**Six-axis robot arm for hire: 6 kg, 2.1 m reach**

**Who and why**
- A rental firm hires robot arms by the week to fabrication shops, for arc welding and light handling.
- Units are craned on and off trucks, set up by new hands each time, and sometimes driven into their end stops.

**What it must do**
- Stand on the floor and carry 6 kg. The load's centre may lie 100 mm beyond the tool face and 100 mm off its axis.
- Reach 2100 mm from the vertical axis to the wrist centre.
- Turn at 130°/s or more on the three main axes and 300°/s or more on the wrist axes.
- Swing through at least 300° about the vertical axis.

**Hard use and service**
- A full-speed overrun at either end of a main axis may spoil only small parts, which a fitter renews on site.
- A fitter restores the zero of any axis with hand gauges.
- Axis positions survive six months unplugged in store.
- No wiring is exposed on the forearm or wrist.
- The complete arm can be craned with its covers on.

**What it must fit**
- Tools: ISO 9409-1-50-4-M6.
- The fleet's pedestals: four M20 bolts on a 320 mm square.
- A separate cabinet, by detachable cables: 400 V three-phase, 4.5 kW.

**Limits**
- Mass of the arm: 280 kg at most.
- Dust, spatter and splashes: IP54.
- Volume: 300 a year.
- Factory cost: €15,000 without the cabinet.

**Maker**
- A machinery builder with its own machining, welding, sheet-metal, paint and assembly shops. It buys mouldings, forgings, castings, extrusions, electronics and drive parts from outside.

## Design

**1. What the long arm asks of its joints**

The worst steady case is the arm stretched out level. I estimate 36 kg for the upper arm, 24 kg for the elbow and 20 kg for the forearm with its wrist.

- J2: 9.81 × (36 × 0.4 + 24 × 0.85 + 20 × 1.6 + 6 × 2.13) = 781 N m.
- J3: 9.81 × (24 × 0.1 + 20 × 0.83 + 6 × 1.37) = 267 N m.
- J5: the load's centre is √(200² + 100²) = 224 mm from the axis, so 6 × 9.81 × 0.224 = 13 N m. With the wrist bent, J4 carries the same.
- J6: 6 × 9.81 × 0.1 = 6 N m.

The other case is misuse: a full-speed run into a stop.

**2. Two links, no balancer**

J2 stands 190 mm ahead of J1 and 440 mm above the floor. The upper arm is 760 mm long. The forearm axis lies 190 mm above J3, with 1140 mm to the wrist centre. Reach is 190 + 760 + √(1140² + 190²) = 2106 mm.

A balancer or parallel link would relieve J2. The J2 drive holds 1100 N m continuously, so either would only add bearings, cost and a pinch point. The upper arm runs beside the turret, which keeps the forearm in the plane of J1.

**3. Six drives**

| Axis | Motor | Ratio | Rated / peak, N m | Speed |
|---|---|---|---|---|
| J1 | 3 kW | 122.5 | 930 / 2450 | 160°/s |
| J2 | 3 kW | 145.6 | 1100 / 3000 | 150°/s |
| J3 | 1 kW | 126 | 320 / 960 | 160°/s |
| J4 | 400 W | 100 | 76 / 216 | 340°/s |
| J5 | 200 W | 60 | 25 / 56 | 340°/s |
| J6 | 100 W | 60 | 12 / 34 | 520°/s |

J1 to J3 get cycloidal reducers. Strain-wave units would be lighter, but their thin splines can skip teeth under the shocks of hire work. J4 to J6 get strain-wave units, because mass counts there. The cost aim puts the same 3 kW motor on J1 and J2.

J1 carries no weight, only inertia: 6 × 2.3² + 20 × 1.8² + 24 × 1.0² + 36 × 0.6² ≈ 133 kg m². At 20 m/s² at the tool that takes 133 × 20 / 2.3 ≈ 1160 N m.

The main bearings set the real limit. At 20 m/s² I estimate tilting moments of 2200 N m on J1 and 500 N m on J4, against 2450 and 580 allowed. The controller must hold that acceleration when the arm is stretched.

**4. Getting the wiring past the turning joints**

- **J1:** a coaxial motor would block the centre. The motor therefore stands beside it and drives a hollow reducer through a 24:80 gear pair. Six cables rise through a 56 mm sleeve and twist over 0.8 m: 170 / 0.8 = 213°/m at the ends of travel. The cable is rated for 360°/m.
- **J2 and J3:** two trunk cables go round in sealed conduits and run inside the hollow upper arm.
- **J4:** the motor sits below the forearm axis and drives a hollow reducer through 24:48 gears. Four wrist leads pass through a guide tube and twist over 690 mm: 195 / 0.69 = 283°/m.
- **J5:** a J6 motor on the tilting body would need a cable flexing through ±135°. Both wrist motors stay in the wrist housing instead. J6 is driven by a belt, a shaft on the J5 axis and a mitre pair. The price is that J5 also turns J6, which the controller cancels.

**5. Iron up to the elbow, aluminium beyond**

One kilogram at the wrist centre, 1.9 m from J2, costs J2 19 N m. The elbow, forearm and wrist castings are therefore aluminium A356. Base, turret and upper arm are ductile iron, which is stiffer and takes the blows of the J1 and J2 stops.

- The upper arm's waist is a closed box, about 117 × 116 mm with 8 to 10 mm walls. J2's peak gives 3000 N m / 126 cm³ = 24 MPa.
- The forearm's thinner tube is 86 mm outside and 72 mm inside. Even the full 500 N m gives 500 N m / 31.8 cm³ = 16 MPa.

The forearm is split at a bolted collar into castings of about 330 and 270 mm. One long casting would save ten screws, but it would need a slender 600 mm core. The collar also holds the ring that keeps the leads off the wall.

**6. Stops that give way before the castings**

- **J1:** a steel pin meets a lug in the base. The drive's peak is 2450 / 0.145 = 16.9 kN, or about 1010 N m at the finger's root. The 25 mm finger folds at about 25³ / 6 × 650 MPa = 1690 N m. The pin is drawn out from above.
- **J2, backward:** a square aluminium tube stands endwise against a horn on the turret. It carries the drive's 20.5 kN and starts to fold at about 37 kN.
- **J3:** two smaller pins with 18 mm fingers, one for each end of travel.
- **J2, forward:** only the controller's limit. A bare lug meets the turret about 5° past the range, with the arm already below floor level.

**7. Trucks, stores and strange fitters**

- Two M12 eyes and a plugged third M12 hole on the cheek take three slings, with the arm folded back.
- Every axis has a zero reference. J1, J5 and J6 have 6 mm notches for a gauge key; J2, J3 and J4 have reamed holes for a gauge pin.
- The encoder cells lie behind their own lid on the rear plate, so the base stays shut when they are changed.
- The rear plate carries two sockets of different shape, which can't be mixed up.
- Gaskets, O-rings and lip seals close the joints. A 6 mm hole drains the deck.

**8. Making 300 a year**

- **Large bodies:** sand castings with at least 1.1° of draft, mostly 1.5°, and about 3 mm left on machined faces. A pattern spreads over 300 a year, while a weldment would need cutting, welding and stress relief every time. Die-casting tools would be too dear at this volume.
- **Gears:** turned, hobbed, case-hardened, then ground in the bore.
- **Shafts, sleeves, pins and flanges:** turned, then drilled or milled where they have holes or key seats.
- **Motor slides and J6 cap:** milled from aluminium 6061-T6.
- **Plates, lids, brackets and gaskets:** laser-cut. Only the connector shelf is bent.
- **Tension bars and crush tube:** sawn and drilled.
- **Bought:** motors with brakes and absolute encoders, reducers, bearings, seals, belts, pulleys, mitre gears, connectors, conduit fittings and screws.

**9. Assembly and service**

1. Fit the J1 reducer to the turret on the bench, then the turret to the base. Screw the reducer's carrier on from below.
2. Fit the harness clamp, cable bush, J1 motor and J1 stop pin.
3. Fit the J2 reducer, motor and stop, then the upper arm.
4. Build the elbow on the bench with the J3 and J4 drives, then screw it to the arm.
5. Add the connector shelf, both forearm castings and the wrist housing.
6. Fit the tilting body, J5 reducer, trunnion with bevel shaft, J6 reducer and tool flange.
7. Fit the wrist motors on their slides and tension the belts.
8. Fit the elbow's side cover, mate the plugs through the open rear, then close the rear cover and the base.

For service, the elbow's rear cover opens to the plugs and, with the shelf out, to the J4 motor. The wrist covers open to the belts.

**10. Check against the brief**

- **6 kg with offsets:** steady loads lie within every rated torque on estimated masses; to be confirmed by weighing. J3 is tightest, at 267 of 320 N m. In motion the J1 and J4 bearings govern, at 2200 of 2450 and 500 of 580 N m; these must be worked out again from the weighed masses.
- **Reach:** met, 2106 mm for 2100.
- **Speeds:** met; the slowest main axis does 150°/s for 130 and the slowest wrist axis 340°/s for 300.
- **Swing:** met, 340° for 300°.
- **Overrun:** to be tested on J1, J3 and J2 backward. The J2 tube's 37 kN × 0.146 m can put about 5400 N m on the J1 bearing, over twice the 2450 allowed. The blows on the J1 and J4 bearings must first be worked out against their momentary limits, and the stops softened or the bearings enlarged where they fail. Missed on J2 forward, which has no renewable stop. Before release the front lug must get a renewable crush tube and the turret's slanting flank a square horn to meet it, worked out with the wall behind for full speed and a falling arm, which may cost some forward travel.
- **Zero by hand gauges:** met on all six axes.
- **Six months unplugged:** to be tested. Two cells of about 2.4 Ah at 0.6 mA give 8000 h.
- **Wiring on forearm and wrist:** met, all inside; J3's two motor leads run outside, but on the elbow.
- **Craning:** the three lifting points can be used with the covers on; the balance on the slings is to be tested, and the pull on each eye worked out against its DIN 580 rating.
- **Tool face:** met. Threads, dowel hole, 31.5 mm recess and outer 63 mm pilot are there. A plain 88 mm rim would leave no outer pilot, so its front 6 mm are turned down to 63 mm; the 6 mm of full rim behind carry the J6 notch. Tools can also centre on six lands in the recess.
- **Pedestal:** met, four 22 mm holes on the 320 mm square.
- **Supply:** 400 V met, and detachable cables by the two sockets; 4.5 kW to be tested, since the motors total 7.7 kW and must not all work hard at once. The controller needs a cap on their joint power.
- **Mass:** the budget is 225 kg and the castings may bring it to about 252 kg. Both are under 280 kg; to be weighed.
- **IP54:** to be tested.
- **Cost:** not costed, so €15,000 isn't shown; purchase prices and shop hours must be added up. The shared motor, sand castings and plain laser-cut parts serve it.
- **Volume:** 300 a year isn't shown; the hours per arm must be set against the shops' capacity.

Other weak spots: the large castings need some edges filed by hand, each reducer seat must be gauged, and the first wrist covers should be X-rayed for voids. The change due before release isn't in the model yet: it still has the bare front lug on J2, with no square horn on the turret's slanting flank.

design.py (build123d, millimetres) builds the pieces and their assembly, and ends with product, the parts list, where each made piece names the folder of its shop programs. Its other words: bodies: what moves as one, the first standing still; joins: how the copies of a body hold; joints: a tree, each at 0 in the pose drawn; couples: gears, screws, belts and cables; cables: drawn only; order: each copy with the way it comes from, and how far; show: about six seconds of the product at work; stands: false if it is held, hung or bolted down; mounted: what a wall, door or bench holds; yearly: how many are made in a year; spec: the ratings, loads, sizes and flows of such a product; drives: what moves each axis; tools: tool points with their payload; unit: two parts of one bought reducer or screw. Part 1 of 5:

FILE: design.py
"""Six-axis industrial robot arm, 6 kg, 2.1 m reach, with cycloidal reducers on J1 to J3 and strain-wave units on J4 to J6."""
import math
from bisect import bisect
from collections import namedtuple
from functools import cache
from itertools import accumulate

from build123d import *


# ---------------------------------------------------------------- axes
SHOULDER_X, SHOULDER_Z = 190, 440  # J2 from J1 and above the floor
ARM_LENGTH = 760  # J2 to J3
ELBOW_OFFSET = 190  # J3 to the forearm's axis
WRIST_X = 1140  # J3 to the wrist centre, along the forearm
FLANGE_X = 100  # wrist centre to the tool face
LEAN, RISE = 28, 28.5

ARM = Pos(SHOULDER_X, 0, SHOULDER_Z) * Rot(0, -LEAN, 0)  # z along the upper arm
FORE = Pos((ARM * Pos(0, 0, ARM_LENGTH)).position) * Rot(0, -RISE, 0) * Pos(0, 0, ELBOW_OFFSET)  # x along the forearm
WRIST = FORE * Pos(WRIST_X, 0, 0)
J1_RANGE, J2_RANGE, J3_RANGE = (-170, 170), (-85, 150), (-90, 170)  # J2 forward from upright; J3 up from square, where the long forearm ends the way down above the turret
J2_AT, J3_AT = (SHOULDER_X, SHOULDER_Z), (0, -ELBOW_OFFSET)  # on the turret, on the elbow

# ---------------------------------------------------------------- shop sizes
STOCK = 3  # left on cast faces that are machined
DRAFT = 1.5
LEAD_IN = 0.5
PLAY = 0.04  # off the diameter of a spigot
PILOT_PLAY = 0.02  # off the pilots of the motors and the cycloidal reducers, whose input gears must run within 0.03
PRESS = 0.09  # on the diameter of a pressed tube
DOWEL_GRIP = 0.02  # on a diamond pin's shank, p6, so that it can't turn
DOWEL_LAND = {6: 1, 8: 2, 10: 2}  # on the diamond heads that clock the three carriers and the three forearm joints: with PLAY, their holes may lie 0.1 nearer to the pilot or further from it
BEARING_GRIP = 0.02  # off a bearing's seat, N7
NOTCH = 6  # zero marks of J1, J5 and J6: a gauge key of this width enters a notch on both sides of the joint
PITCH = {3: 0.5, 4: 0.7, 5: 0.8, 6: 1, 8: 1.25, 10: 1.5, 12: 1.75, 20: 1.5, 32: 1.5, 40: 1.5}
TAP_DRILL = {3: 2.5, 4: 3.3, 5: 4.2, 6: 5, 8: 6.8, 10: 8.5, 12: 10.2, 20: 18.5}
CLEAR = {3: 3.4, 4: 4.5, 5: 5.5, 6: 6.6, 8: 9, 10: 11, 12: 13.5}
HEAD = {3: 5.5, 4: 7, 5: 8.5, 6: 10, 8: 13, 10: 16, 12: 18}
COUNTERBORE = {3: 6.5, 4: 8, 5: 10, 6: 11, 8: 15, 10: 17.5, 12: 20}


# ---------------------------------------------------------------- motors and gearing
Motor = namedtuple("Motor", "name square flange pilot pilot_h circle m shaft reach key stator brake encoder grams")
BIG_MOTOR = Motor("AC servo motor 3 kW 400 V 9.55 Nm 3000 rpm, 130 flange with oil seal, 24 V brake, 17-bit absolute encoder", 130, 12, 110, 5, 145, 8, 22, 58, 6, 120, 40, 42, 11000)
J3_MOTOR = Motor("AC servo motor 1 kW 400 V 3.18 Nm 3000 rpm, 80 flange with oil seal, 24 V brake, 17-bit absolute encoder", 80, 8, 70, 3, 90, 6, 19, 35, 6, 96, 28, 26, 3600)
J4_MOTOR = Motor("AC servo motor 400 W 400 V 1.27 Nm 3000 rpm, 60 flange with oil seal, 24 V brake, 17-bit absolute encoder", 60, 6.5, 50, 3, 70, 5, 14, 30, 5, 68, 24, 21, 1600)
J5_MOTOR = Motor("AC servo motor 200 W 400 V 0.64 Nm 3000 rpm, 60 flange, 24 V brake, 17-bit absolute encoder", 60, 6.5, 50, 3, 70, 5, 11, 30, 4, 55, 23, 20, 1200)
J6_MOTOR = Motor("AC servo motor 100 W 400 V 0.32 Nm 3000 rpm, 40 flange, 24 V brake, 17-bit absolute encoder", 40, 5, 30, 2.5, 46, 4, 8, 25, 3, 55, 23, 20, 700)
KEY_DEPTH = {2: 1, 3: 1.4, 4: 1.8, 5: 2.3, 6: 2.8}  # DIN 6885, in the hub
WRIST_KEY, WRIST_KEY_SEAT, WRIST_KEY_LENGTH = {8: 2, 10: 3}, {8: 1.2, 10: 1.8}, 8  # DIN 6885 A, by the diameter of the shaft: under the mitre gears and the driven pulleys
OIL_SEALS = {BIG_MOTOR: (28, 42, 7), J3_MOTOR: (25, 35, 7), J4_MOTOR: (20, 30, 7)}  # in the noses of the motors that stand in grease: shaft, outside, width

# Solid cycloidal reducers, z from the case's mounting face toward the output; seat: under the input gear's screw
Cycloidal = namedtuple("Cycloidal", "outside flange circle m pilot rear front output face seal motor motor_z seat")
J2_REDUCER = Cycloidal(221, 25, 202, 10, 186, 32, 39, 160, 47, 34, BIG_MOTOR, -82, 3)
J3_REDUCER = Cycloidal(159, 20, 146, 6, 133, 25, 31, 118, 38, 25, J3_MOTOR, -46, 16)
J1_RATIO, J2_RATIO, J3_RATIO, WAVE_RATIO = 36.75, 145.61, 126, 50

Gear = namedtuple("Gear", "module teeth backlash")
J1_PINION, J1_GEAR = Gear(2, 24, 0.08), Gear(2, 80, 0.08)
J4_PINION, J4_GEAR = Gear(1.5, 24, 0.06), Gear(1.5, 48, 0.06)
MITRE = Gear(1.25, 20, 0.12)
J1_BEARING, J4_BEARING, J5_BEARING, SHAFT_BEARING = (80, 100, 10), (30, 42, 7), (65, 85, 10), (10, 22, 6)  # bore, outside, width
# The reducers locate the shafts of J1's centre gear and of J5, so these two outer rings slide in H7 seats, on wave washers: outside, bore, strip, fitted height
J1_WAVE, J5_WAVE, WAVES, WAVE_PRESS = (99, 89, 0.6, 2), (84, 78, 0.5, 1.5), 5, 0.1
BELT_PITCH, BELT_WIDTH, DRIVEN_TEETH, MOTOR_TEETH = 3, 9, 36, 30

# ---------------------------------------------------------------- base
DRUM_R, DRUM_TOP, DRUM_WALL = 173, 162, 11
BASE_PARTING = 10  # the box's underside
FOOT_AT, FOOT_R, FOOT_TOP, FOOT_HOLE = 160, 43, 30, 22  # four M20 floor bolts on a 320 square
FOOT_POCKETS = [(184, 45, 104, 32), (184, 131, 68, 32), (184, 229, 68, 32), (184, 315, 104, 32)]  # radius, angle, length, width
BOX_REAR, BOX_FRONT, BOX_HALF, BOX_TOP, BOX_WALL = -300, -212, 135, 140, 8
PAD_X, PAD_Y, PAD_W, PAD_TOP, PAD_HOLES = 56, 188, 28, 52, (14, 38)  # side pads for locating blocks
EARTH_PAD_Y = 204
FOOT_BLEND, BOX_BLEND, PAD_BLEND = 20, 8, 4
DECK_UNDER, CARRIER_SEAT = 90, 114
HATCH_D, HATCH_OPENING, HATCH_SEAT, HATCH_SHEET = 300, 264, 10, 2
PLATE_HALF, PLATE_LOW, PLATE_HIGH, PLATE_SHEET = 122, 17, 133, 10
PLATE_MID = (PLATE_LOW + PLATE_HIGH) / 2
POWER_AT, SIGNAL_AT, BATTERY_AT, BOARD_AT = (42, 58), (-66, 101), (42, 102), (-61, 58)  # y, z on the connector plate
POWER_PITCH, POWER_WIDTH = (130, 32), 43  # industrial connector, size 24B
SIGNAL_PITCH, SIGNAL_FLANGE, SIGNAL_HOLE = 29.4, 36.5, 30.5  # bayonet connector MIL-DTL-26482, shell 20
BATTERY_WINDOW, BATTERY_LID, LID_SHEET = (106, 18), (134, 30), 5
BOARD_W, BOARD_H, BOARD_T, STANDOFF = 40, 72, 1.6, 8
DECK_TOP, EARTH_AT, LUG_T = 104, (-30, 42), 0.8  # the earth screw is under the deck
HARNESS_CLAMP_X, HARNESS_PAD, HARNESS_RISE, HARNESS_PITCH = -104, 86, 28, 60  # under the deck
OUTLET_ANGLE, OUTLET_R, OUTLET_Z = 260, 40, 82  # J1's old grease leaves under the reducer, and by a tube through the drum's near side

# ---------------------------------------------------------------- J1
J1_CASE_D, J1_PILOT, J1_CARRIER_D, J1_FLANGE_Z, J1_CASE_TOP = 250, 199, 170, 139, 185
J1_GEAR_Z, J1_BEARING_Z, J1_SEAL_Z = 202, 225, 240
SLEEVE_D, SLEEVE_BORE, SLEEVE_TOP, SEAL_D, SEAL_W = 65, 56, 249, 85, 10
# A stop pin, r from the axis: its shank slides into a bored socket; its finger begins root inside that bore, stands out of it, and wears a polyurethane sleeve (buffer across, sleeve long).
# The finger bears the drive's peak torque. In a crash it bends before a casting yields, and the pin is renewed.
Stop = namedtuple("Stop", "r shank socket finger root out buffer sleeve")
# J1: 550 J at full speed bend it by 19 degrees at most (1690 Nm), with 42 kN on a lever of 50; that is 200 MPa in the socket, and the lug bears 100 kN
J1_STOP, J1_STOP_ANGLE, J1_LUG, J1_LUG_TOP = Stop(145, 60, 40, 25, 16, 56, 30, 16), 160, 18, 124
STOP_FLANGE, STOP_FLANGE_T, STOP_CIRCLE = 80, 8, 70
BUSH_TOP, BUSH_T, BUSH_SEAT, BUSH_D = 262, 8, 7, 70
RETAINER_D, RETAINER_BORE, RETAINER_FLAT, RETAINER_SHEET = 96, 46, 34.5, 5
RISERS = {"J1 power": (11, -3, 13), "J1 encoder": (7, -14, 3), "J2 power": (11, 12, 7), "J2 encoder": (7, 0, 0), "arm power": (13, -8, -11), "arm encoders": (10, 9, -10)}  # cables in the sleeve: d, x, y

# ---------------------------------------------------------------- turret
TURRET_UNDER = 164
TURRET_ROWS = [  # z, x from, x to, y from, y to, fullness, parting
    (TURRET_UNDER - STOCK, -172, 172, -172, 172, 2, 0), (190, -166, 183, -164, 164, 2, 0), (235, -140, 209, -144, 140, 2.1, 0),
    (285, -88, 236, -115, 98, 2.5, 0), (335, -25, 262, -90, 55, 3.2, 0), (385, 40, 288, -74, 24, 4.2, 0), (425, 82, 302, -69, 11, 5, 0)]
TURRET_WALL = 11
CHEEK_R, CHEEK_FACE, CHEEK_BACK, MOTOR_WALL = 120, -73, 15, 23
CHEEK_BLEND, SCALLOP_BLEND, BOSS_BLEND = 20, 15, 6
WELL_FLOOR, WELL_SIDE, WELL_FRONT = 250, -59, 62
J1_MOTOR_Z, J1_MOTOR_ANGLE, J2_MOTOR_TURN = 262, 105, 222
PINION_ROOM, PINION_FLOOR = 66, 190  # cored
BRACKET_Y, BRACKET_SHEET, BRACKET_SCREWS = -178, 5, [(-47, 183), (52, 181), (52, 215)]
BRACKET_GUIDE, BRACKET_GUIDE_ANGLE, BRACKET_HOLES = (4, 248), 35, [(-13, 189), (15, 204)]  # the two open holes take cable ties
# It is craned, with the arm folded back, by three slings that stand round its centre of gravity: from both eyes, and from a third that takes the place of the plug on the cheek.
# An eye's ring sweeps R27 as it is screwed in, and stops at any angle: both keep 4 or more from the arm and the J1 motor's pad.
EYE_AT, EYE_SEAT, EYE_POST = (-71, -55), 330, 36
FAR_EYE_AT, FAR_EYE_SEAT = (-129, 122), 228
CHEEK_PAD_W, CHEEK_EYE_AT, CHEEK_EYE_SEAT = 44, (SHOULDER_X, -27), 568
J2_ZERO = (0, 123)  # from J2: a gauge pin of 8 passes through the upright arm into the cheek's pad
# The J2 stop, about J2: the rear lug presses a padded aluminium tube endwise against a horn of the turret. The drive's peak is 21 kN there, and the tube folds at 45 kN:
# 430 J from full speed and the arm's weight shorten it by 10, with 190 MPa in the horn, and it is renewed.
BUFFER_R, BUFFER_ANGLE, BUFFER_Y, BUFFER_PAD, BUFFER_GAP = 146, 239, -103, 3, 0.5  # gap: degrees past the range
CRUSH_W, CRUSH_WALL, CRUSH_LENGTH, CRUSH_SCREW = 25, 3, 30, -7
HORN_FACE, HORN_LENGTH, HORN_W = 4, 29, 33
TAIL_CLAMP, TAIL_CLAMP_ANGLE, TAIL_SHELF = (-184, -39), 234, 182
CONDUIT_D, CLAMP_RISE, CLAMP_PITCH = 34.5, 23, 56

# ---------------------------------------------------------------- upper arm
ARM_LOW_R, ARM_HIGH_R, ARM_WAIST = 103, 80, 24
ARM_INNER, ARM_PARTING, ARM_WALL = -86, -112, 8
ARM_CROWN = [(-157, -103), (-203, 340), (-133, 840)]  # y, z on the arched outer face
J2_FACE, J2_FLOOR = CHEEK_FACE - J2_REDUCER.face, -148  # the carrier's face, the recess's floor
J3_FLOOR, ARM_LEDGE_Y, ARM_TOP_FACE = -122, -134, -84
FRONT_LUG_AT, FRONT_LUG_LENGTH, FRONT_LUG_ANGLE = (52, 141), 62, 12
J3_ZERO_R, J3_ZERO_ANGLE = 90, 128  # a gauge pin of 6 passes through the arm's ear into the elbow's
REAR_LUG_END, REAR_LUG_TOP, REAR_LUG_ANGLE = (-132, 123), 149, 98  # its milled end, which clears the turret until the crush tube has folded
J3_LUG_R, J3_LUG_END = (82.5, 103), -70  # the J3 stop lug on the arm's inner side
ARM_CLAMP_Y, ARM_CLAMPS = -148, [(-33, 143), (-30, 652)]

# ---------------------------------------------------------------- elbow
HUB_R, HUB_FACE, HUB_BACK, J3_MOTOR_TURN = 95, -60, 22, 16
J3_FACE = HUB_FACE - J3_REDUCER.face
# 125 J from full speed and the forearm's weight bend a J3 pin by 11 degrees (630 Nm), with 35 kN at most on a lever of 22; that is 150 MPa in the A356-T6 socket, 4 degrees past the range
J3_STOP, J3_STOP_ANGLES, J3_STOP_BOSS = Stop(97, 32, 52, 18, 16, 22, 24, 23), (-62, -6), 30  # the pins that end the way down and the way up
J3_STOP_SEAT = HUB_BACK - STOCK  # under the screw that holds each from the far side
ELBOW_REAR, ELBOW_FRONT, ELBOW_HALF, ELBOW_TOP, KEEL_HALF = 105, 240, 56, 92, 48
NOSE_X, NOSE_RING, NOSE_STEP = 214, 172, 4  # back of the pear-shaped front plate, and the round seat that stands out of its face
J4_MOTOR_X, J4_FLOOR_X, J4_GEAR_X, J4_FLANGE_X, J4_FACE_X = 176, 189, 190, 230, 252
GUIDE_SEAL_X, ANVIL_WAY = J4_GEAR_X - 15, 35  # an anvil sleeve backs the bearing's inner ring through the seal's shoulder while the guide tube is pressed in
REAR_COVER_X, CAST_WALL, COVER_GRIP, SIDE_GRIP = 56, 4, 31, 21
REAR_SCREWS = [(s * 47, z) for s in (-1, 1) for z in (-46, 56)]  # y, z
SIDE_COVER_Y, SIDE_COVER_X, SIDE_COVER_Z = -101, (56, 211), (-30, 92)
SIDE_SCREWS = [(x, z) for x in (70, 197) for z in (-16, 78)]
CONDUIT_ENTRY, GROMMET_HOLE, GLAND_AT = (146, 42), 40, (122, -152)
# A bent shelf over the J4 motor carries the two connectors of J3 to J6 out behind the housing, where a hand reaches them with the rear cover off
SHELF_Z, SHELF_SHEET, SHELF_REAR, SHELF_STEP, SHELF_HALF, SHELF_STEM, SHELF_TOP, SHELF_SCREW_Z = 29, 3, 63, 112, 36, 26, 66, 56
Connector = namedtuple("Connector", "x w length high pitch")  # high: its plug, over the shelf; pitch: of the four leads
ELBOW_POWER, ELBOW_SIGNAL, CONNECTOR_UNDER = Connector(76, 16, 52, 22, 13), Connector(97, 12, 40, 16, 10), 8
LEAD_CLAMP_X, LEAD_CLAMP_W, LEAD_CLAMP_FOOT, LEAD_CLAMP_PITCH = 140, 16, 6, 38
WRIST_LEADS = {"J5 power": (6, 4.5, -4.5), "J6 power": (6, -4.5, -4.5), "J5 encoder": (4, -4.5, 4.5), "J6 encoder": (4, 4.5, 4.5)}  # through J4: d, y, z

# ---------------------------------------------------------------- forearm
BELL_R, BELL_FLANGE, BELL_CIRCLE, SPIGOT_D, SPIGOT_H = 74, 18, 124, 80, 4
OUTPUT_X, ROOT_X, COLLAR_X, NECK_X = 244, 262, 590, 858
EXTENSION_R, TUBE_R, TUBE_WALL = 47, 43, 7
CONE_FOOT, CONE_HEAD, CONE_HOLE_X, CONE_HOLE_ANGLE = COLLAR_X - 42, COLLAR_X - 20, COLLAR_X - 27, 30  # the collar's cone, and its small blind hole below the near side
NECK_HALF, NECK_CORNER, NECK_LENGTH, NECK_SCREW, NECK_SPIGOT = 51, 14, 28, 38, 70
J4_ZERO, ZERO_BAR_Y, ZERO_BAR = (-80, 0), -87, (13, 54)  # a gauge pin of 6 passes through the bar on the forearm's root into the elbow
GUIDE_D, GUIDE_BORE, GUIDE_REAR, GUIDE_SEAL = 30, 25, 170, (30, 37, 4)
LINER_BORE, LINER_LENGTH, LINER_FLANGE, LINER_FLANGE_T = 22, 15, 33, 1.5  # a polymer bush in each mouth of the guide tube
LEAD_GUIDE_BORE, LEAD_GUIDE_T, LEAD_GUIDE_PLAY = 26, 3, 0.5  # a ring in the collar keeps the leads off the wall
NECK_BORE, GLAND_PLATE_D, GLAND_PLATE_T, GLAND_PLATE_CIRCLE, NECK_GLAND, NECK_GLAND_H, NECK_GLAND_THREAD = 48, 68, 2, 59, 32, 26, 10  # a gland on the neck grips them

# ---------------------------------------------------------------- wrist, x from the wrist centre
WRIST_HALF_Z, WRIST_HALF_Y, FORK_HALF, FORK_END = 56, 64, 46, -103
WRIST_REAR = NECK_X - WRIST_X
WRIST_TAIL, WRIST_SHOULDER, WRIST_NOSE = -302, 32, 65
GASKET, GASKET_GAP = 1, 0.85
COVER_LOW, COVER_HIGH, COVER_WALL, COVER_SEAT = 14, 23, 3.8, 5
COVER_SCREWS = [(x, s * 49) for x in (-272, -172, -70, 26) for s in (-1, 1)]
SLIDE_Y, SLIDE_T, SLIDE_HALF, SLIDE_SCREW_Z = 50, 8, 42, 37.5
J5_MOTOR_X, J6_MOTOR_X, BELT_Y = -192, -138, 73.5  # belts 483-3M and 375-3M
SLIDE_REAR = {J5_MOTOR: -40, J6_MOTOR: -30}  # from the motor's axis
BAR_W, BAR_GAP = 10, 5
TILT_HALF, TILT_R, TILT_FRONT, CAP_HALF, CAP_FLANGE, CAP_FRONT = 44, 43, 46, 50, 12, 86
J5_FACE_Y, J5_FLANGE_Y, J6_FACE_X, MITRE_BACK = 28, 55, 81, 23
TRUNNION_D, TRUNNION_END, BEVEL_SEAL, SHIM = 65, 62, (10, 19, 7), 0.3
J5_SHOULDER = TRUNNION_END - J5_BEARING[2] - J5_WAVE[3]
J5_NOTCH_X, J5_NOTCH_Z, BEVEL_GREASE = 38, 48, (-8, 8)
FLANGE_D, FLANGE_NECK, FLANGE_T = 88, 60, 12
TOOL_PILOT, TOOL_PILOT_H, TOOL_SPIGOT, TOOL_SPIGOT_H = 31.5, 6, 63, 6  # ISO 9409-1-50-4-M6: the recess, and the outer pilot in front of the rim


# ================================================================ sketch and feature helpers
def polar(r, angle, at=(0, 0)):
    return (at[0] + r * math.cos(math.radians(angle)), at[1] + r * math.sin(math.radians(angle)))


def circle_of(d, count, start=0, at=(0, 0)):
    return [polar(d / 2, start + k * 360 / count, at) for k in range(count)]


def outline(points, radius=0):
    """A polygon; a point's third number, or else radius, rounds its corner."""
    with BuildSketch() as sketch:
        with BuildLine():
            Polyline([p[:2] for p in points], close=True)
        make_face()
        for p in points:
            if r := (p[2] if len(p) > 2 else radius):
                fillet(sketch.vertices().sort_by_distance((p[0], p[1], 0))[0], r)
    return sketch.sketch


def disc(r, at=(0, 0)):
    with BuildSketch() as sketch:
        with Locations(at):
            Circle(r)
    return sketch.sketch


def oblong(at, w, h, r, angle=0):
    with BuildSketch() as sketch:
        with Locations(at):
            SlotOverall(w, h, rotation=angle) if r >= h / 2 else RectangleRounded(w, h, r, rotation=angle) if r else Rectangle(w, h, rotation=angle)
    return sketch.sketch


def tangents(a, ra, b, rb):
    """Where the two outer tangents touch circles a and b: left a, left b, right b, right a."""
    way, spread = math.degrees(math.atan2(b[1] - a[1], b[0] - a[0])), math.degrees(math.acos((ra - rb) / math.dist(a, b)))
    return polar(ra, way + spread, a), polar(rb, way + spread, b), polar(rb, way - spread, b), polar(ra, way - spread, a), way


def teardrop(a, ra, b, rb):
    la, lb, rb_, ra_, way = tangents(a, ra, b, rb)
    with BuildSketch() as sketch:
        with BuildLine():
            Line(la, lb)
            ThreePointArc(lb, polar(rb, way, b), rb_)
            Line(rb_, ra_)
            ThreePointArc(ra_, polar(ra, way + 180, a), la)
        make_face()
    return sketch.sketch


def side(y):
    """The plane at y whose sketch has x to the right and z up; it faces -y."""
    return Plane.XZ.offset(-y)


def drafted(sketch, plane, up, down=0, draft=DRAFT, edge=0):
    """A sketch in the parting plane, drawn both ways with draft; edge rounds the upper rim."""
    def half(height, way, radius):
        with BuildPart() as one:
            extrude(sketch.face(), height, taper=draft)
            if radius:
                fillet(max(one.faces(), key=lambda f: abs(f.center().Z)).edges(), radius)
        return one.part if one.part.center().Z * way > 0 else one.part.mirror(Plane.XY)
    with BuildPart(plane) as part:
        add([half(*sizes) for sizes in ((up, 1, edge), (down, -1, 0)) if sizes[0]])
    return part.part


def prism(sketch, plane, low, high):
    with BuildPart() as part:
        extrude(plane.offset(low) * sketch, high - low, dir=plane.z_dir)
    return part.part


def spun(points, plane=Plane.XY):
    """A section of (radius, height[, corner radius]) turned about the plane's normal."""
    with BuildPart() as part:
        revolve(Plane(plane.origin, plane.x_dir, -plane.y_dir) * outline(points), Axis(plane.origin, plane.z_dir))
    return part.part


def tube(outer, inner, low, high, edge=0.5):
    """The section of a ring with broken edges."""
    a, b = inner / 2, outer / 2
    bore = [(a + edge, high), (a, high - edge), (a, low + edge), (a + edge, low)] if inner else [(0, high), (0, low)]
    return [(b - edge, low), (b, low + edge), (b, high - edge), (b - edge, high), *bore]


def ring(outer, inner, low, high, plane=Plane.XY):
    return spun([(inner / 2, low), (outer / 2, low), (outer / 2, high), (inner / 2, high)], plane)


def blend(shape, radius, mode=Mode.ADD, above=-math.inf):
    """Adds a boss to the part that is being built, or takes a hollow off it, with a fillet where the two meet."""
    add(shape, mode=mode)
    fillet(edges(Select.NEW).filter_by(lambda e: (e @ 0.5).Z > above + 0.1), radius)


def section(z, x0, x1, y0, y1, n, mid, slope):
    """A level outline: widest at y = mid, from where both halves lean in by slope; n is 2 for an ellipse and more when fuller."""
    x, half, halves = (x0 + x1) / 2, (x1 - x0) / 2, []
    for deep in (y1 - mid, y0 - mid):
        lean = slope * abs(deep)
        turns = [k * math.pi / 400 for k in range(401)]
        rise = [abs(math.sin(t)) ** (2 / n) if 0 < k < 400 else 0 for k, t in enumerate(turns)]
        fine = [Vector(x + (half - lean * r * (1 - r)) * math.copysign(abs(math.cos(t)) ** (2 / n), math.cos(t)), mid + deep * r, z) for t, r in zip(turns, rise)]
        run = [0, *accumulate((b - a).length for a, b in zip(fine, fine[1:]))]
        spots = [(bisect(run, s := run[-1] * k / 12) - 1, s) for k in range(1, 12)]
        points = [fine[0], *(fine[i] + (fine[i + 1] - fine[i]) * ((s - run[i]) / (run[i + 1] - run[i])) for i, s in spots), fine[-1]]
        ways = [Vector(-lean, way * deep, 0).normalized() * (run[-1] / 12) for way in (1, -1)]
        halves.append(Edge.make_spline(points, ways, parameters=list(range(13)), scale=False))
    return Wire(halves)


def lofted(rows):
    return Solid.make_loft([section(*row, math.tan(math.radians(DRAFT))) for row in rows])


# Machined features. A set-up is a plane that faces the tool; places and heights are measured in it.
Facing = namedtuple("Facing", "box z top")  # box: x0, y0, x1, y1, open all round
Bore = namedtuple("Bore", "d z top at cored lead fit clear", defaults=((0, 0), 0, LEAD_IN, False, 0))  # from a cored or earlier diameter; the cutter stays outside clear
Spigot = namedtuple("Spigot", "d outer z top at lead", defaults=((0, 0), LEAD_IN))  # cleared from d out to outer
Pocket = namedtuple("Pocket", "at w h r z top angle", defaults=(0,))
Rim = namedtuple("Rim", "at w h r z top")  # the outside of a piece that is milled from a block
Drilled = namedtuple("Drilled", "points d z top flat", defaults=(False,))  # full diameter down to z
Tapped = namedtuple("Tapped", "points m top depth through", defaults=(0,))  # through: length of a through hole
Reamed = namedtuple("Reamed", "points d top depth spare", defaults=(1.5,))  # spare: drilled beyond the reamer
CONE = math.tan(math.radians(20))  # a carbide drill's point


def sunk(points, m, top, seat, under):
    """Counterbored clearance holes."""
    return [Drilled(points, COUNTERBORE[m], seat, top, True), Drilled(points, CLEAR[m], under - 1, seat)]


def drill_floor(f):
    """Where the full diameter of a tapping or reaming drill ends."""
    return f.top - (f.depth + f.spare if isinstance(f, Reamed) else (f.through or f.depth + 2 * PITCH[f.m]) + 0.5)


def cutter(f):
    """What a feature takes away, in its set-up's plane."""
    clear = f.top + 0.5
    if isinstance(f, Facing):
        x0, y0, x1, y1 = f.box
        return [prism(oblong(((x0 + x1) / 2, (y0 + y1) / 2), x1 - x0, y1 - y0, 0), Plane.XY, f.z, clear)]
    if isinstance(f, Rim):
        return [prism(oblong(f.at, f.w + 40, f.h + 40, 0) - oblong(f.at, f.w, f.h, f.r), Plane.XY, f.z, clear)]
    if isinstance(f, Pocket):
        return [prism(oblong(f.at, f.w, f.h, f.r, f.angle), Plane.XY, f.z, clear)]
    if isinstance(f, Spigot):
        r = f.d / 2
        wall = [(r - f.lead, clear), (r - f.lead, f.top), (r, f.top - f.lead)] if f.lead else [(r, clear)]
        return [Pos(*f.at) * spun([*wall, (r, f.z), (f.outer / 2, f.z), (f.outer / 2, clear)])]
    if isinstance(f, Bore):
        r = f.d / 2
        wall = [(r, f.top - f.lead), (r + f.lead, f.top), (r + f.lead, clear)] if f.lead else [(r, clear)]
        return [Pos(*f.at) * spun([(0, f.z), (r, f.z), *wall, (0, clear)])]
    if isinstance(f, Drilled):
        r = f.d / 2
        hole = spun([(0, f.z - r * CONE * (not f.flat)), (r, f.z), (r, clear), (0, clear)])
    else:
        r, core, floor = (f.m / 2, TAP_DRILL[f.m] / 2, drill_floor(f)) if isinstance(f, Tapped) else (f.d / 2, f.d / 2 - 0.1, drill_floor(f))
        end = [(0, floor), (r, floor)] if getattr(f, "through", 0) else [(0, floor - core * CONE), (core, floor), (core, f.top - f.depth), (r, f.top - f.depth)]
        hole = spun([*end, (r, clear), (0, clear)])
    return [Pos(*p) * hole for p in f.points]


def machine(setups):
    """Takes the features of each set-up off the part that is being built."""
    for plane, features in setups.values():
        add([plane * c for f in features for c in cutter(f)], mode=Mode.SUBTRACT, clean=False)


ABOVE, BELOW = Plane.XY, Plane((0, 0, 0), (1, 0, 0), (0, 0, -1))  # BELOW: x, -y, heights -z
NEAR, FAR = Plane.XZ, Plane((0, 0, 0), (1, 0, 0), (0, 1, 0))  # NEAR: x, z, heights -y; FAR: x, -z, heights y
AHEAD, BEHIND = Plane.YZ, Plane((0, 0, 0), (0, 1, 0), (-1, 0, 0))  # AHEAD: y, z, heights x; BEHIND: y, -z, heights -x


def over(points):
    """The same places, seen from the opposite set-up."""
    return [(a, -b) for a, b in points]


def radially(angle):
    """The set-up that faces outward from the z axis at this angle: along the rim, z, heights r."""
    return Plane((0, 0, 0), (*polar(1, angle + 90), 0), (*polar(1, angle), 0))


def holes(points, d, low, high):
    """Plain holes along z, off the part that is being built."""
    add([Pos(*p) * ring(d, 0, low, high) for p in points], mode=Mode.SUBTRACT)


def keyway(bore, width, depth, low, high):
    add(prism(oblong(((bore / 2 + depth) / 2, 0), bore / 2 + depth, width, 0), Plane.XY, low, high), mode=Mode.SUBTRACT)


def flank(pitch_r, teeth, module, backlash, radii):
    """(radius, half the tooth's angle) along a 20 degree involute."""
    pressure = math.radians(20)
    base, involute = pitch_r * math.cos(pressure), lambda a: math.tan(a) - a
    at_pitch = (math.pi * module - 2 * backlash) / (4 * pitch_r) + involute(pressure)
    return [(r, math.degrees(at_pitch - involute(math.acos(min(base / r, 1))))) for r in radii]


def gear_outline(module, teeth, backlash):
    """A tooth stands on +x."""
    r = module * teeth / 2
    root, tip = r - 1.25 * module, r + module
    low = max(r * math.cos(math.radians(20)), root + 0.3 * module)
    side_ = flank(r, teeth, module, backlash, [low, (low + tip) / 2, tip])
    foot = min(side_[0][1] + math.degrees(0.22 * module / root), 180 / teeth - math.degrees(0.1 * module / root))
    with BuildSketch() as sketch:
        with BuildLine():
            for k in range(teeth):
                a = k * 360 / teeth
                for s in (-1, 1):
                    Line(polar(root, a + s * foot), polar(low, a + s * side_[0][1]))
                    ThreePointArc([polar(q, a + s * half) for q, half in side_])
                RadiusArc(polar(tip, a + side_[-1][1]), polar(tip, a - side_[-1][1]), tip)
                Line(polar(root, a + foot), polar(root, a + 360 / teeth - foot))
        make_face()
    return sketch.sketch


def cut_teeth(gear, low, high):
    """Takes the gaps between a spur gear's teeth off the part that is being built."""
    blank = disc(gear.module * (gear.teeth / 2 + 1) + 2)
    add(prism(blank - gear_outline(gear.module, gear.teeth, gear.backlash), Plane.XY, low, high), mode=Mode.SUBTRACT)


# ================================================================ places that several pieces share
J1_MOTOR_AT = polar(J1_GEAR.module * (J1_GEAR.teeth + J1_PINION.teeth) / 2, J1_MOTOR_ANGLE)
J4_MOTOR_AT = (0, -J4_GEAR.module * (J4_GEAR.teeth + J4_PINION.teeth) / 2)  # y, z
J2_MOTOR_Y, J3_MOTOR_Y = CHEEK_FACE - J2_REDUCER.motor_z, HUB_FACE - J3_REDUCER.motor_z
BUFFER_AT = polar(BUFFER_R, BUFFER_ANGLE, J2_AT)
HORN_AT = polar(HORN_FACE, BUFFER_ANGLE + 90, BUFFER_AT)
J1_STOP_AT, J1_STOP_SEAT = polar(J1_STOP.r, J1_STOP_ANGLE), TURRET_UNDER + J1_STOP.root + J1_STOP.socket
J1_STOP_SCREWS, GLAND_PLATE_SCREWS = circle_of(STOP_CIRCLE, 4, 45), circle_of(GLAND_PLATE_CIRCLE, 3, 30)
FEET = circle_of(2 * FOOT_AT * math.sqrt(2), 4, 45)
HATCH_SCREWS, DECK_HOLES = circle_of(282, 12), circle_of(228, 8, 22.5)  # the milling fixture holds by the deck's holes, which are plugged afterwards
PLATE_SCREWS = [(y, z) for y in (-114, -42, 42, 114) for z in (PLATE_LOW + 7, PLATE_HIGH - 7)]
J1_CARRIER_SCREWS, J1_CASE_SCREWS, J1_GEAR_SCREWS = circle_of(136, 9), circle_of(233, 14, J1_STOP_ANGLE + 180 / 14), circle_of(100, 6)
J1_DOWEL, J1_GREASE = polar(68, 20), [polar(68, a) for a in (170, 198, 320, 40)]
J2_CASE_SCREWS, J3_CASE_SCREWS = circle_of(J2_REDUCER.circle, 16, 11.25), circle_of(J3_REDUCER.circle, 16, 11.25)
J2_OUTPUT_SCREWS = [polar(r, a + b) for a in (30, 150, 270) for r, b in ((68, -17), (68, 0), (68, 17), (48, -24), (48, 0), (48, 24), (68, 60))]
J3_OUTPUT_SCREWS = [polar(r, a + b) for a in (45, 165, 285) for r, b in ((49, -20), (49, 0), (49, 20), (33, -14.5), (33, 14.5))]
J2_DOWEL, J3_DOWEL = polar(48, 90), polar(45, 105)
J2_GREASE, J3_GREASE = [polar(75, J2_MOTOR_TURN + 90, J2_AT)], [polar(50, J3_MOTOR_TURN + 90, J3_AT)]  # inlets, beside the motors; the outlets lie on the axes, in the upper arm
J1_OUTLET, RETAINER_SCREWS = polar(OUTLET_R, OUTLET_ANGLE), circle_of(84, 3, 30)
HARNESS_SCREWS = [(0, s * HARNESS_PITCH / 2) for s in (-1, 1)]
J3_STOP_PINS = [polar(J3_STOP.r, angle, J3_AT) for angle in J3_STOP_ANGLES]
J4_CASE_SCREWS, J4_OUTPUT_SCREWS, J4_GEAR_SCREWS = circle_of(131, 12, 15), circle_of(96, 12, 15), circle_of(54, 8)
NOSE_HOLES = [(-56, -74), (56, -74), (-84, 74)]  # M8, for a wire feeder
J4_GREASE, J4_GREASE_Y = [(197, 14), (197, J4_MOTOR_AT[1])], ELBOW_HALF - 2  # x, z of the inlet and the outlet on the far side
SHELF_SCREWS, LEAD_CLAMP_SCREWS = [(s * 20, SHELF_SCREW_Z) for s in (-1, 1)], [(0, s * LEAD_CLAMP_PITCH / 2) for s in (-1, 1)]
BELL_SCREWS = [polar(BELL_CIRCLE / 2, a) for a in (26, 44, 90, 136, 154, 206, 224, 270, 316, 334)]
BELL_DOWEL, NECK_DOWEL = (BELL_CIRCLE / 2, 0), (0, 43)
NECK_SCREWS = circle_of(2 * NECK_SCREW * math.sqrt(2), 4, 45)
J5_CASE_SCREWS, J5_OUTPUT_SCREWS, TRUNNION_SCREWS = circle_of(82, 6), circle_of(32, 8, 22.5), circle_of(54, 6, 30)
J6_CASE_SCREWS, J6_OUTPUT_SCREWS = circle_of(71, 6, 30), circle_of(27, 6)
CAP_SCREWS = [(a * 31, b * 41) for a in (-1, 1) for b in (-1, 1)]
BOARD_SCREWS = [(a * (BOARD_W / 2 - 5), b * (BOARD_H / 2 - 5)) for a in (-1, 1) for b in (-1, 1)]
BOARD_INLET, INLET_PITCH, BOARD_OUTLETS = (-2.5, 28), 5.08, [(11.5, 9 * k - 22.5) for k in range(6)]  # plugs for the battery and the six encoders
BATTERY_SCREWS, LID_SCREWS = [(s * 35, -17.5) for s in (-1, 1)], [(a * 61, b * 9) for a in (-1, 1) for b in (-1, 1)]
POWER_SCREWS, SIGNAL_SCREWS = [(a * POWER_PITCH[0] / 2, b * POWER_PITCH[1] / 2) for a in (-1, 1) for b in (-1, 1)], circle_of(SIGNAL_PITCH * math.sqrt(2), 4, 45)


def shifted(points, by):
    return [(a + by[0], b + by[1]) for a, b in points]


def power_window(at=(0, 0)):
    return oblong(at, POWER_PITCH[0] - 17, 35, 3)


def power_flange():
    return oblong((0, 0), POWER_PITCH[0] + 10, POWER_WIDTH, 4)


def signal_flange():
    return oblong((0, 0), SIGNAL_FLANGE, SIGNAL_FLANGE, 3)


def motor_screws(motor, at=(0, 0), turn=0):
    return circle_of(motor.circle, 4, 45 + turn, at)


def clamp_screws(at, angle):
    """For a conduit that runs at this angle."""
    return circle_of(CLAMP_PITCH, 2, angle + 90, at)


def connector_screws(c):
    return [(0, s * (c.length / 2 + 5)) for s in (-1, 1)]


def from_horn(u):
    """A place on the J2 stop's line of action; the crush tube lies at negative u."""
    return polar(u, BUFFER_ANGLE + 90, HORN_AT)


def slide_screws(motor):
    return [(x, s * SLIDE_SCREW_Z) for x in (-14, 14) for s in (-1, 1)]


def bar_x(motor):
    return SLIDE_REAR[motor] - BAR_GAP - BAR_W / 2


BAR_SCREWS = [(0, s * SLIDE_SCREW_Z) for s in (-1, 1)]


def cast(outside, rooms, setups):
    """A casting less its cores, machined."""
    with BuildPart() as part:
        add(outside)
        for room in rooms:
            add(room, mode=Mode.SUBTRACT)
        machine(setups)
    return part.part


# ================================================================ base
def box_plan(rear, inset):
    half = BOX_HALF - inset
    return outline([(rear, -half, 9), (BOX_FRONT - inset / 4, -half, 9), (-130, -half + 40, 0), (-130, half - 40, 0), (BOX_FRONT - inset / 4, half, 9), (rear, half, 9)])


def base_foot():
    """Along +x, from the parting upward."""
    r = FOOT_AT * math.sqrt(2)
    with BuildPart() as part:
        add(drafted(teardrop((r * 0.6, 0), 84, (r, 0), FOOT_R), Plane.XY.offset(BASE_PARTING), 90, 0, 7))
        add(spun([(0, 0), (285, 0), (285, FOOT_TOP + 1), (245, FOOT_TOP + 4, 60), (190, 54, 30), (DRUM_R - 6, 96), (0, 96)]), mode=Mode.INTERSECT)
        flanks = part.faces().filter_by(lambda f: 0 < f.normal_at().Z < 0.2 and f.center().X > r * 0.6)
        fillet(flanks.edges().filter_by(lambda e: min(v.Z for v in e.vertices()) > FOOT_TOP and max(math.hypot(v.X, v.Y) for v in e.vertices()) > DRUM_R + 5), 8)
    return part.part


@cache
def base_outside():
    parting, pad = Plane.XY.offset(BASE_PARTING), PAD_TOP - BASE_PARTING
    with BuildPart() as part:
        add(drafted(disc(DRUM_R + 3), parting, DRUM_TOP + STOCK - BASE_PARTING, 0, 1.1))
        blend([Rot(0, 0, angle) * base_foot() for angle in (45, 135, 225, 315)], FOOT_BLEND, above=BASE_PARTING)
        for plan in (*[oblong((x, 0), PAD_W, 2 * (PAD_Y + STOCK), 4) for x in (-PAD_X, PAD_X)], oblong((165, 0), 44, PAD_W, 4)):
            blend(drafted(plan, parting, pad, 0, edge=3), PAD_BLEND, above=BASE_PARTING)
        for s in (-1, 1):
            blend(drafted(oblong((-FOOT_AT + 6, s * (EARTH_PAD_Y - 12)), 42, 28, 6), parting, 16, 0, edge=4), PAD_BLEND - 1, above=BASE_PARTING)  # earthing pads
        sole = part.part.mirror(parting).split(Plane.XY.offset(-STOCK))
        blend(drafted(box_plan(BOX_REAR - STOCK - 2, -1), parting, BOX_TOP - BASE_PARTING, 0, 1.1, edge=7), BOX_BLEND, above=BASE_PARTING)
        add(sole)
    return part.part


@cache
def base_rooms():
    """Under the deck with the box, over it round the reducer, and in the four feet."""
    r, under = DRUM_R - DRUM_WALL, DECK_UNDER + 2
    with BuildPart() as lower:
        add(spun([(0, -25), (HATCH_OPENING / 2 - 2, -25), (HATCH_OPENING / 2, BASE_PARTING), (HATCH_OPENING / 2, 24, 3), (r, 26, 6), (r, under, 6), (94, under, 3), (90, DECK_UNDER - STOCK, 2), (0, DECK_UNDER - STOCK)]))
        add(prism(box_plan(BOX_REAR + 12, BOX_WALL), Plane.XY, BASE_PARTING + BOX_WALL, BOX_TOP - BOX_WALL) - ring(2 * DRUM_R + 4, 0, 0, 200))
        add(prism(oblong((0, 57), 130, 56, 12), AHEAD, -200, -140))
        add(prism(oblong((0, PLATE_MID), 208, 86, 12), AHEAD, BOX_REAR - 30, BOX_REAR + 20))
        add(ring(SLEEVE_D - 2 * STOCK, 0, 80, 130))
        add(prism(oblong((HARNESS_CLAMP_X, 0), 24, HARNESS_PITCH + 12, 10), Plane.XY, HARNESS_PAD - STOCK, DECK_TOP), mode=Mode.SUBTRACT)  # the harness clamp's pad
    with BuildPart() as upper:
        add(spun([(0, CARRIER_SEAT + STOCK + 4), (94, CARRIER_SEAT + STOCK + 4, 3), (98, DECK_TOP, 5), (r, DECK_TOP, 6), (r, DRUM_TOP + 5), (r - 1, DRUM_TOP + 28), (0, DRUM_TOP + 28)]))
        half = J1_LUG / 2
        lug = outline([(-half, DECK_TOP - 4, 0), (half, DECK_TOP - 4, 0), (half, J1_LUG_TOP, 2), (-half, J1_LUG_TOP, 2)])
        add(prism(lug, radially(J1_STOP_ANGLE + 180), J1_STOP.r - J1_STOP.buffer / 2 - 2, DRUM_R), mode=Mode.SUBTRACT)  # the J1 stop lug: low in the corner of deck and wall, it meets only the pin's tip
    return [lower.part + upper.part, *[drafted(oblong(polar(r, a), w, h, 12, a + 90), Plane.XY.offset(BASE_PARTING), 26, 35, edge=8) for r, a, w, h in FOOT_POCKETS]]


def base_cuts():
    def flank_(s):
        return [Tapped([(x, s * z) for x in (-PAD_X, PAD_X) for z in PAD_HOLES], 6, PAD_Y, 9), Tapped([(-FOOT_AT - 4, s * 14)], 6, EARTH_PAD_Y, 9)]

    def rear(z, top):
        return Pocket((BOX_REAR - 10, 0), 2 * BOX_HALF + 30, 20, 10, z, top, 90)
    middle = (BOX_TOP + BASE_PARTING) / 2
    pads = [Pocket((x, s * (y + 10)), w + 24, 20, 10, -z - 1, 0) for s in (-1, 1) for x, y, w, z in ((-PAD_X, PAD_Y, PAD_W, PAD_TOP), (PAD_X, PAD_Y, PAD_W, PAD_TOP), (-FOOT_AT + 6, EARTH_PAD_Y, 42, FOOT_TOP))]
    return {
        "fixture holes": (ABOVE, [Drilled(DECK_HOLES, TAP_DRILL[10], DECK_UNDER, DECK_TOP)]),
        "drain": (FAR, [Drilled([(0, -DECK_TOP - 4)], 6, DRUM_R - DRUM_WALL - 6, DRUM_R + 2)]),  # for water that gets in under the turret
        "grease outlet": (radially(OUTLET_ANGLE), [Tapped([(0, OUTLET_Z)], 10, DRUM_R + 2, 0, DRUM_WALL + 3)]),
        "underside": (BELOW, [
            Facing((-210, -210, 210, 210), 0, STOCK), Bore(HATCH_D, -HATCH_SEAT, 0, cored=HATCH_OPENING - 4, lead=1), Bore(168, -DECK_UNDER, STOCK - DECK_UNDER, cored=SLEEVE_D - 8, lead=0),
            Bore(SLEEVE_D, -CARRIER_SEAT - 9, -DECK_UNDER, cored=SLEEVE_D - 8, fit=True), rear(-middle - 1, -BASE_PARTING), *pads,
            Drilled(over(J1_CARRIER_SCREWS), CLEAR[12], -CARRIER_SEAT - 8, -DECK_UNDER), Tapped(over(HATCH_SCREWS), 5, -HATCH_SEAT, 9.5), Tapped(over([EARTH_AT]), 5, -DECK_UNDER, 10.5),
            Pocket((HARNESS_CLAMP_X, 0), 28, HARNESS_PITCH + 15, 10, -HARNESS_PAD, STOCK - HARNESS_PAD), Tapped(shifted(HARNESS_SCREWS, (HARNESS_CLAMP_X, 0)), 5, -HARNESS_PAD, 11),
            Drilled(over([J1_OUTLET]), TAP_DRILL[6], -CARRIER_SEAT, -DECK_UNDER), Tapped(over([J1_OUTLET]), 6, -DECK_UNDER, 8)]),
        "top": (ABOVE, [
            Spigot(2 * DRUM_R - 30, 2 * DRUM_R + 16, DRUM_TOP, DRUM_TOP + STOCK, lead=0), Bore(192, CARRIER_SEAT + 4, CARRIER_SEAT + 4 + STOCK, cored=SLEEVE_D - 2, lead=0),
            Bore(J1_CARRIER_D, CARRIER_SEAT, CARRIER_SEAT + 4, cored=SLEEVE_D - 2, fit=True), rear(middle, BOX_TOP), Reamed([J1_DOWEL], 10, CARRIER_SEAT, 11),
            Bore(2 * OUTLET_R + 8, CARRIER_SEAT - 3, CARRIER_SEAT, cored=SLEEVE_D - 2, lead=0), Pocket((DRUM_R - 5, 0), 24, NOTCH, NOTCH / 2, DRUM_TOP - 4, DRUM_TOP),
            Drilled(FEET, 44, FOOT_TOP, 56, True), Drilled(FEET, FOOT_HOLE, -0.5, FOOT_TOP, True)]),
        "rear": (BEHIND, [Tapped(over(PLATE_SCREWS), 5, -BOX_REAR, 10.5)]), "near": (NEAR, flank_(1)), "far": (FAR, flank_(-1))}


def make_base():
    return cast(base_outside(), base_rooms(), base_cuts())


# ================================================================ turret
def arm_scallop(wall):
    """The flank gives way to the upper arm."""
    return Pos(SHOULDER_X, 0, SHOULDER_Z) * spun([(0, 82 - wall), (136 + wall / 2, 83 - wall, 20), (190 + wall / 2, 130 - wall), (0, 130)], NEAR)

@cache
def turret_outside():  # the rib and the machined seats meet the skin without a blend
    middle = side(0)
    bosses = ((oblong((109, 253), 76, 35, 18, 61), -141), (disc(17, (73, 291)), -136), (oblong((4, 296), 66, 34, 17, 61), -122))  # blank pads for the user's brackets
    seats = ((oblong(from_horn(4), 42, HORN_W - 3, 6, BUFFER_ANGLE + 90), BUFFER_Y), (oblong((51, 199), 44, 68, 15), BRACKET_Y), (oblong((-47, 184), 44, 37, 15), BRACKET_Y))
    with BuildPart() as part:
        add(lofted(TURRET_ROWS))
        blend(drafted(disc(CHEEK_R + 1, J2_AT), middle, STOCK - CHEEK_FACE, CHEEK_BACK), CHEEK_BLEND)
        blend(arm_scallop(0), SCALLOP_BLEND, Mode.SUBTRACT)
        for shape, y in bosses:
            blend(drafted(shape, side(-55), -55 - y, 0, edge=2.5), BOSS_BLEND)
        for shape, y in seats:
            add(drafted(shape, side(-55), STOCK - 55 - y, 0, edge=2.5))
        add(drafted(oblong(from_horn((HORN_LENGTH - STOCK - 2) / 2), HORN_LENGTH + STOCK + 2, HORN_W, 6, BUFFER_ANGLE + 90), side(-55), CRUSH_W - 55 - BUFFER_Y, 0, edge=2.5))  # the J2 stop's horn
        add(drafted(outline([(-124, 215, 0), (-120, 278, 22), (-42, 308, 60), (90, 425, 0), (130, 215, 0)]), middle, 72, 6, edge=8))  # the rib behind the cheek
        add(drafted(oblong((EYE_AT[0], 299), EYE_POST + 4, 2 * (EYE_SEAT + STOCK + 1 - 299), 4), middle, EYE_POST / 2 + 3 - EYE_AT[1], 4, edge=3))
        add(drafted(oblong((J1_MOTOR_AT[0], 226), 138, 2 * (J1_MOTOR_Z + STOCK + 3 - 226), 12), middle, 0, 170))  # the J1 motor's pad
        add(drafted(outline([(-226, 165.5), (-140, 165.5), (-140, 236), (-226, 236)], 5), middle, 3, 14))  # the tail and its shelf, for the rear clamp
        add(drafted(outline([(-224, 165.5), (-140, 165.5), (-140, TAIL_SHELF + STOCK + 1.5), (-224, TAIL_SHELF + STOCK + 1.5)], 3), middle, 70, 0, 1.1))
        add(drafted(outline([(160, TURRET_UNDER - STOCK + 0.5), (187, TURRET_UNDER - STOCK + 0.5), (187, 201), (160, 201)], 2), middle, 14, 14))  # for the J1 zero notch
        add(drafted(oblong((FAR_EYE_AT[0] + 14, FAR_EYE_SEAT - 17), 72, 2 * (17 + STOCK + 3), 6), middle, 0, FAR_EYE_AT[1] + 20))
        boss, low, high = STOP_FLANGE / 2 + 4, TURRET_UNDER + 2, J1_STOP_SEAT + STOCK + 2
        add(prism(teardrop((J1_STOP_AT[0], -10), boss + 2, J1_STOP_AT, boss), Plane.XY, low - 1, high + 1) & drafted(oblong((J1_STOP_AT[0], (low + high) / 2), 3 * boss, high - low, 0), middle, 0, 110))  # the J1 stop pin's boss
        add(drafted(oblong((SHOULDER_X, CHEEK_EYE_SEAT - 12), CHEEK_PAD_W, 2 * (12 + STOCK + 1), 8), middle, STOCK - CHEEK_FACE - 0.5, CHEEK_BACK - 5))  # for the third eye and the J2 zero pin
    return part.part


@cache
def turret_rooms():
    """The hollow under the skin with the J1 gear case, the well for the J1 motor and the harness, and the J2 bore."""
    w, low = TURRET_WALL, TURRET_UNDER - STOCK - 6
    inner = [(low, -161, 161, -161, 161, 2, 0), *[(z, x0 + w * k, x1 - w * 1.15, y0 + w * 1.15, y1 - w * k, n, mid) for (z, x0, x1, y0, y1, n, mid), k in zip(TURRET_ROWS[1:5], (1.1, 1.3, 1.5, 1.4))]]
    with BuildPart() as hollow:
        add(lofted(inner))
        add(arm_scallop(w), mode=Mode.SUBTRACT)
        add(spun([(0, 140), (133, 140), (133, 192, 6), (108, 198, 6), (100, WELL_FLOOR + 2, 8), (0, WELL_FLOOR + 2)]), mode=Mode.SUBTRACT)
        add(prism(oblong((WELL_FRONT + w - 200, WELL_FLOOR - w + 100), 400, 200, 8), NEAR, -200, 200), mode=Mode.SUBTRACT)
        add(ring(2 * 112, 0, -100, 140, Plane((*J2_AT[:1], 0, SHOULDER_Z), (1, 0, 0), (0, -1, 0))), mode=Mode.SUBTRACT)
        add(prism(outline([(0, 0), polar(260, J1_MOTOR_ANGLE - 25), (-260, 260), (-260, -260), polar(260, 226)]), Plane.XY, 140, 260), mode=Mode.SUBTRACT)  # solid behind, and all round the pinion
        add(ring(2 * (CHEEK_R + 16), 0, -CHEEK_FACE - w, 140, NEAR.shift_origin((SHOULDER_X, 0, SHOULDER_Z))), mode=Mode.SUBTRACT)  # a full wall behind the J2 reducer's face
        add(prism(oblong(from_horn(6), 60, HORN_W + 10, 10, BUFFER_ANGLE + 90), NEAR, -CHEEK_FACE, 140), mode=Mode.SUBTRACT)  # behind the J2 stop's horn
    with BuildPart() as case:
        a, b, c, seal = J1_PILOT / 2 - STOCK, 88, SLEEVE_BORE / 2 - STOCK, SEAL_D / 2 - STOCK
        add(spun([(0, low), (a, low), (a, J1_CASE_TOP + 1 - STOCK, 2), (b, J1_CASE_TOP + 1 - STOCK), (b, J1_BEARING_Z + 1, 3), (47, J1_BEARING_Z + 1), (47, J1_BEARING_Z + 7), (seal, J1_BEARING_Z + 7), (seal, J1_SEAL_Z + 7), (c, J1_SEAL_Z + 7), (c, BUSH_TOP + 10), (0, BUSH_TOP + 10)]))
        add(Pos(*J1_MOTOR_AT) * ring(PINION_ROOM, 0, PINION_FLOOR, BUSH_TOP + 10))
    with BuildPart() as well:
        add(prism(outline([(-150, WELL_FLOOR + STOCK, 0), (WELL_FRONT, WELL_FLOOR + STOCK, 8), (WELL_FRONT, 410, 0), (-150, 410, 0)]), NEAR, -180, -WELL_SIDE))
        add(prism(outline([(-88, WELL_FLOOR + STOCK + 2, 0), (-144, TAIL_SHELF + STOCK, 20), (-240, TAIL_SHELF + STOCK, 0), (-240, WELL_FLOOR + STOCK + 2, 0)]), NEAR, 3, -WELL_SIDE))  # the harness's way to the rear clamp
        add(prism(oblong((J1_MOTOR_AT[0], J1_MOTOR_AT[1] + 10), 134, 154, 8), Plane.XY, 240, J1_MOTOR_Z + STOCK), mode=Mode.SUBTRACT)
        add(ring(RETAINER_D, 0, 240, BUSH_TOP + STOCK), mode=Mode.SUBTRACT)  # the collar for the cable bush
        add(prism(oblong((EYE_AT[0], EYE_AT[1] - 10), EYE_POST, EYE_POST + 20, 8), Plane.XY, 230, 420), mode=Mode.SUBTRACT)  # the near eye's post
    r, seat = J2_REDUCER.pilot / 2 - STOCK, -CHEEK_FACE - J2_REDUCER.rear + STOCK
    bore = spun([(0, 104), (CHEEK_R - 7, 104), (CHEEK_R - 6, STOCK - CHEEK_FACE), (r, STOCK - CHEEK_FACE), (r, seat), (82.5, seat), (81.5, MOTOR_WALL - J2_MOTOR_Y), (52, MOTOR_WALL - J2_MOTOR_Y),
                 (52, -J2_MOTOR_Y - STOCK), (92, -J2_MOTOR_Y - STOCK, 3), (93, -30), (91, -75), (0, -75)], Plane((SHOULDER_X, 0, SHOULDER_Z), (1, 0, 0), (0, -1, 0)))
    return [hollow.part, case.part, well.part, bore]
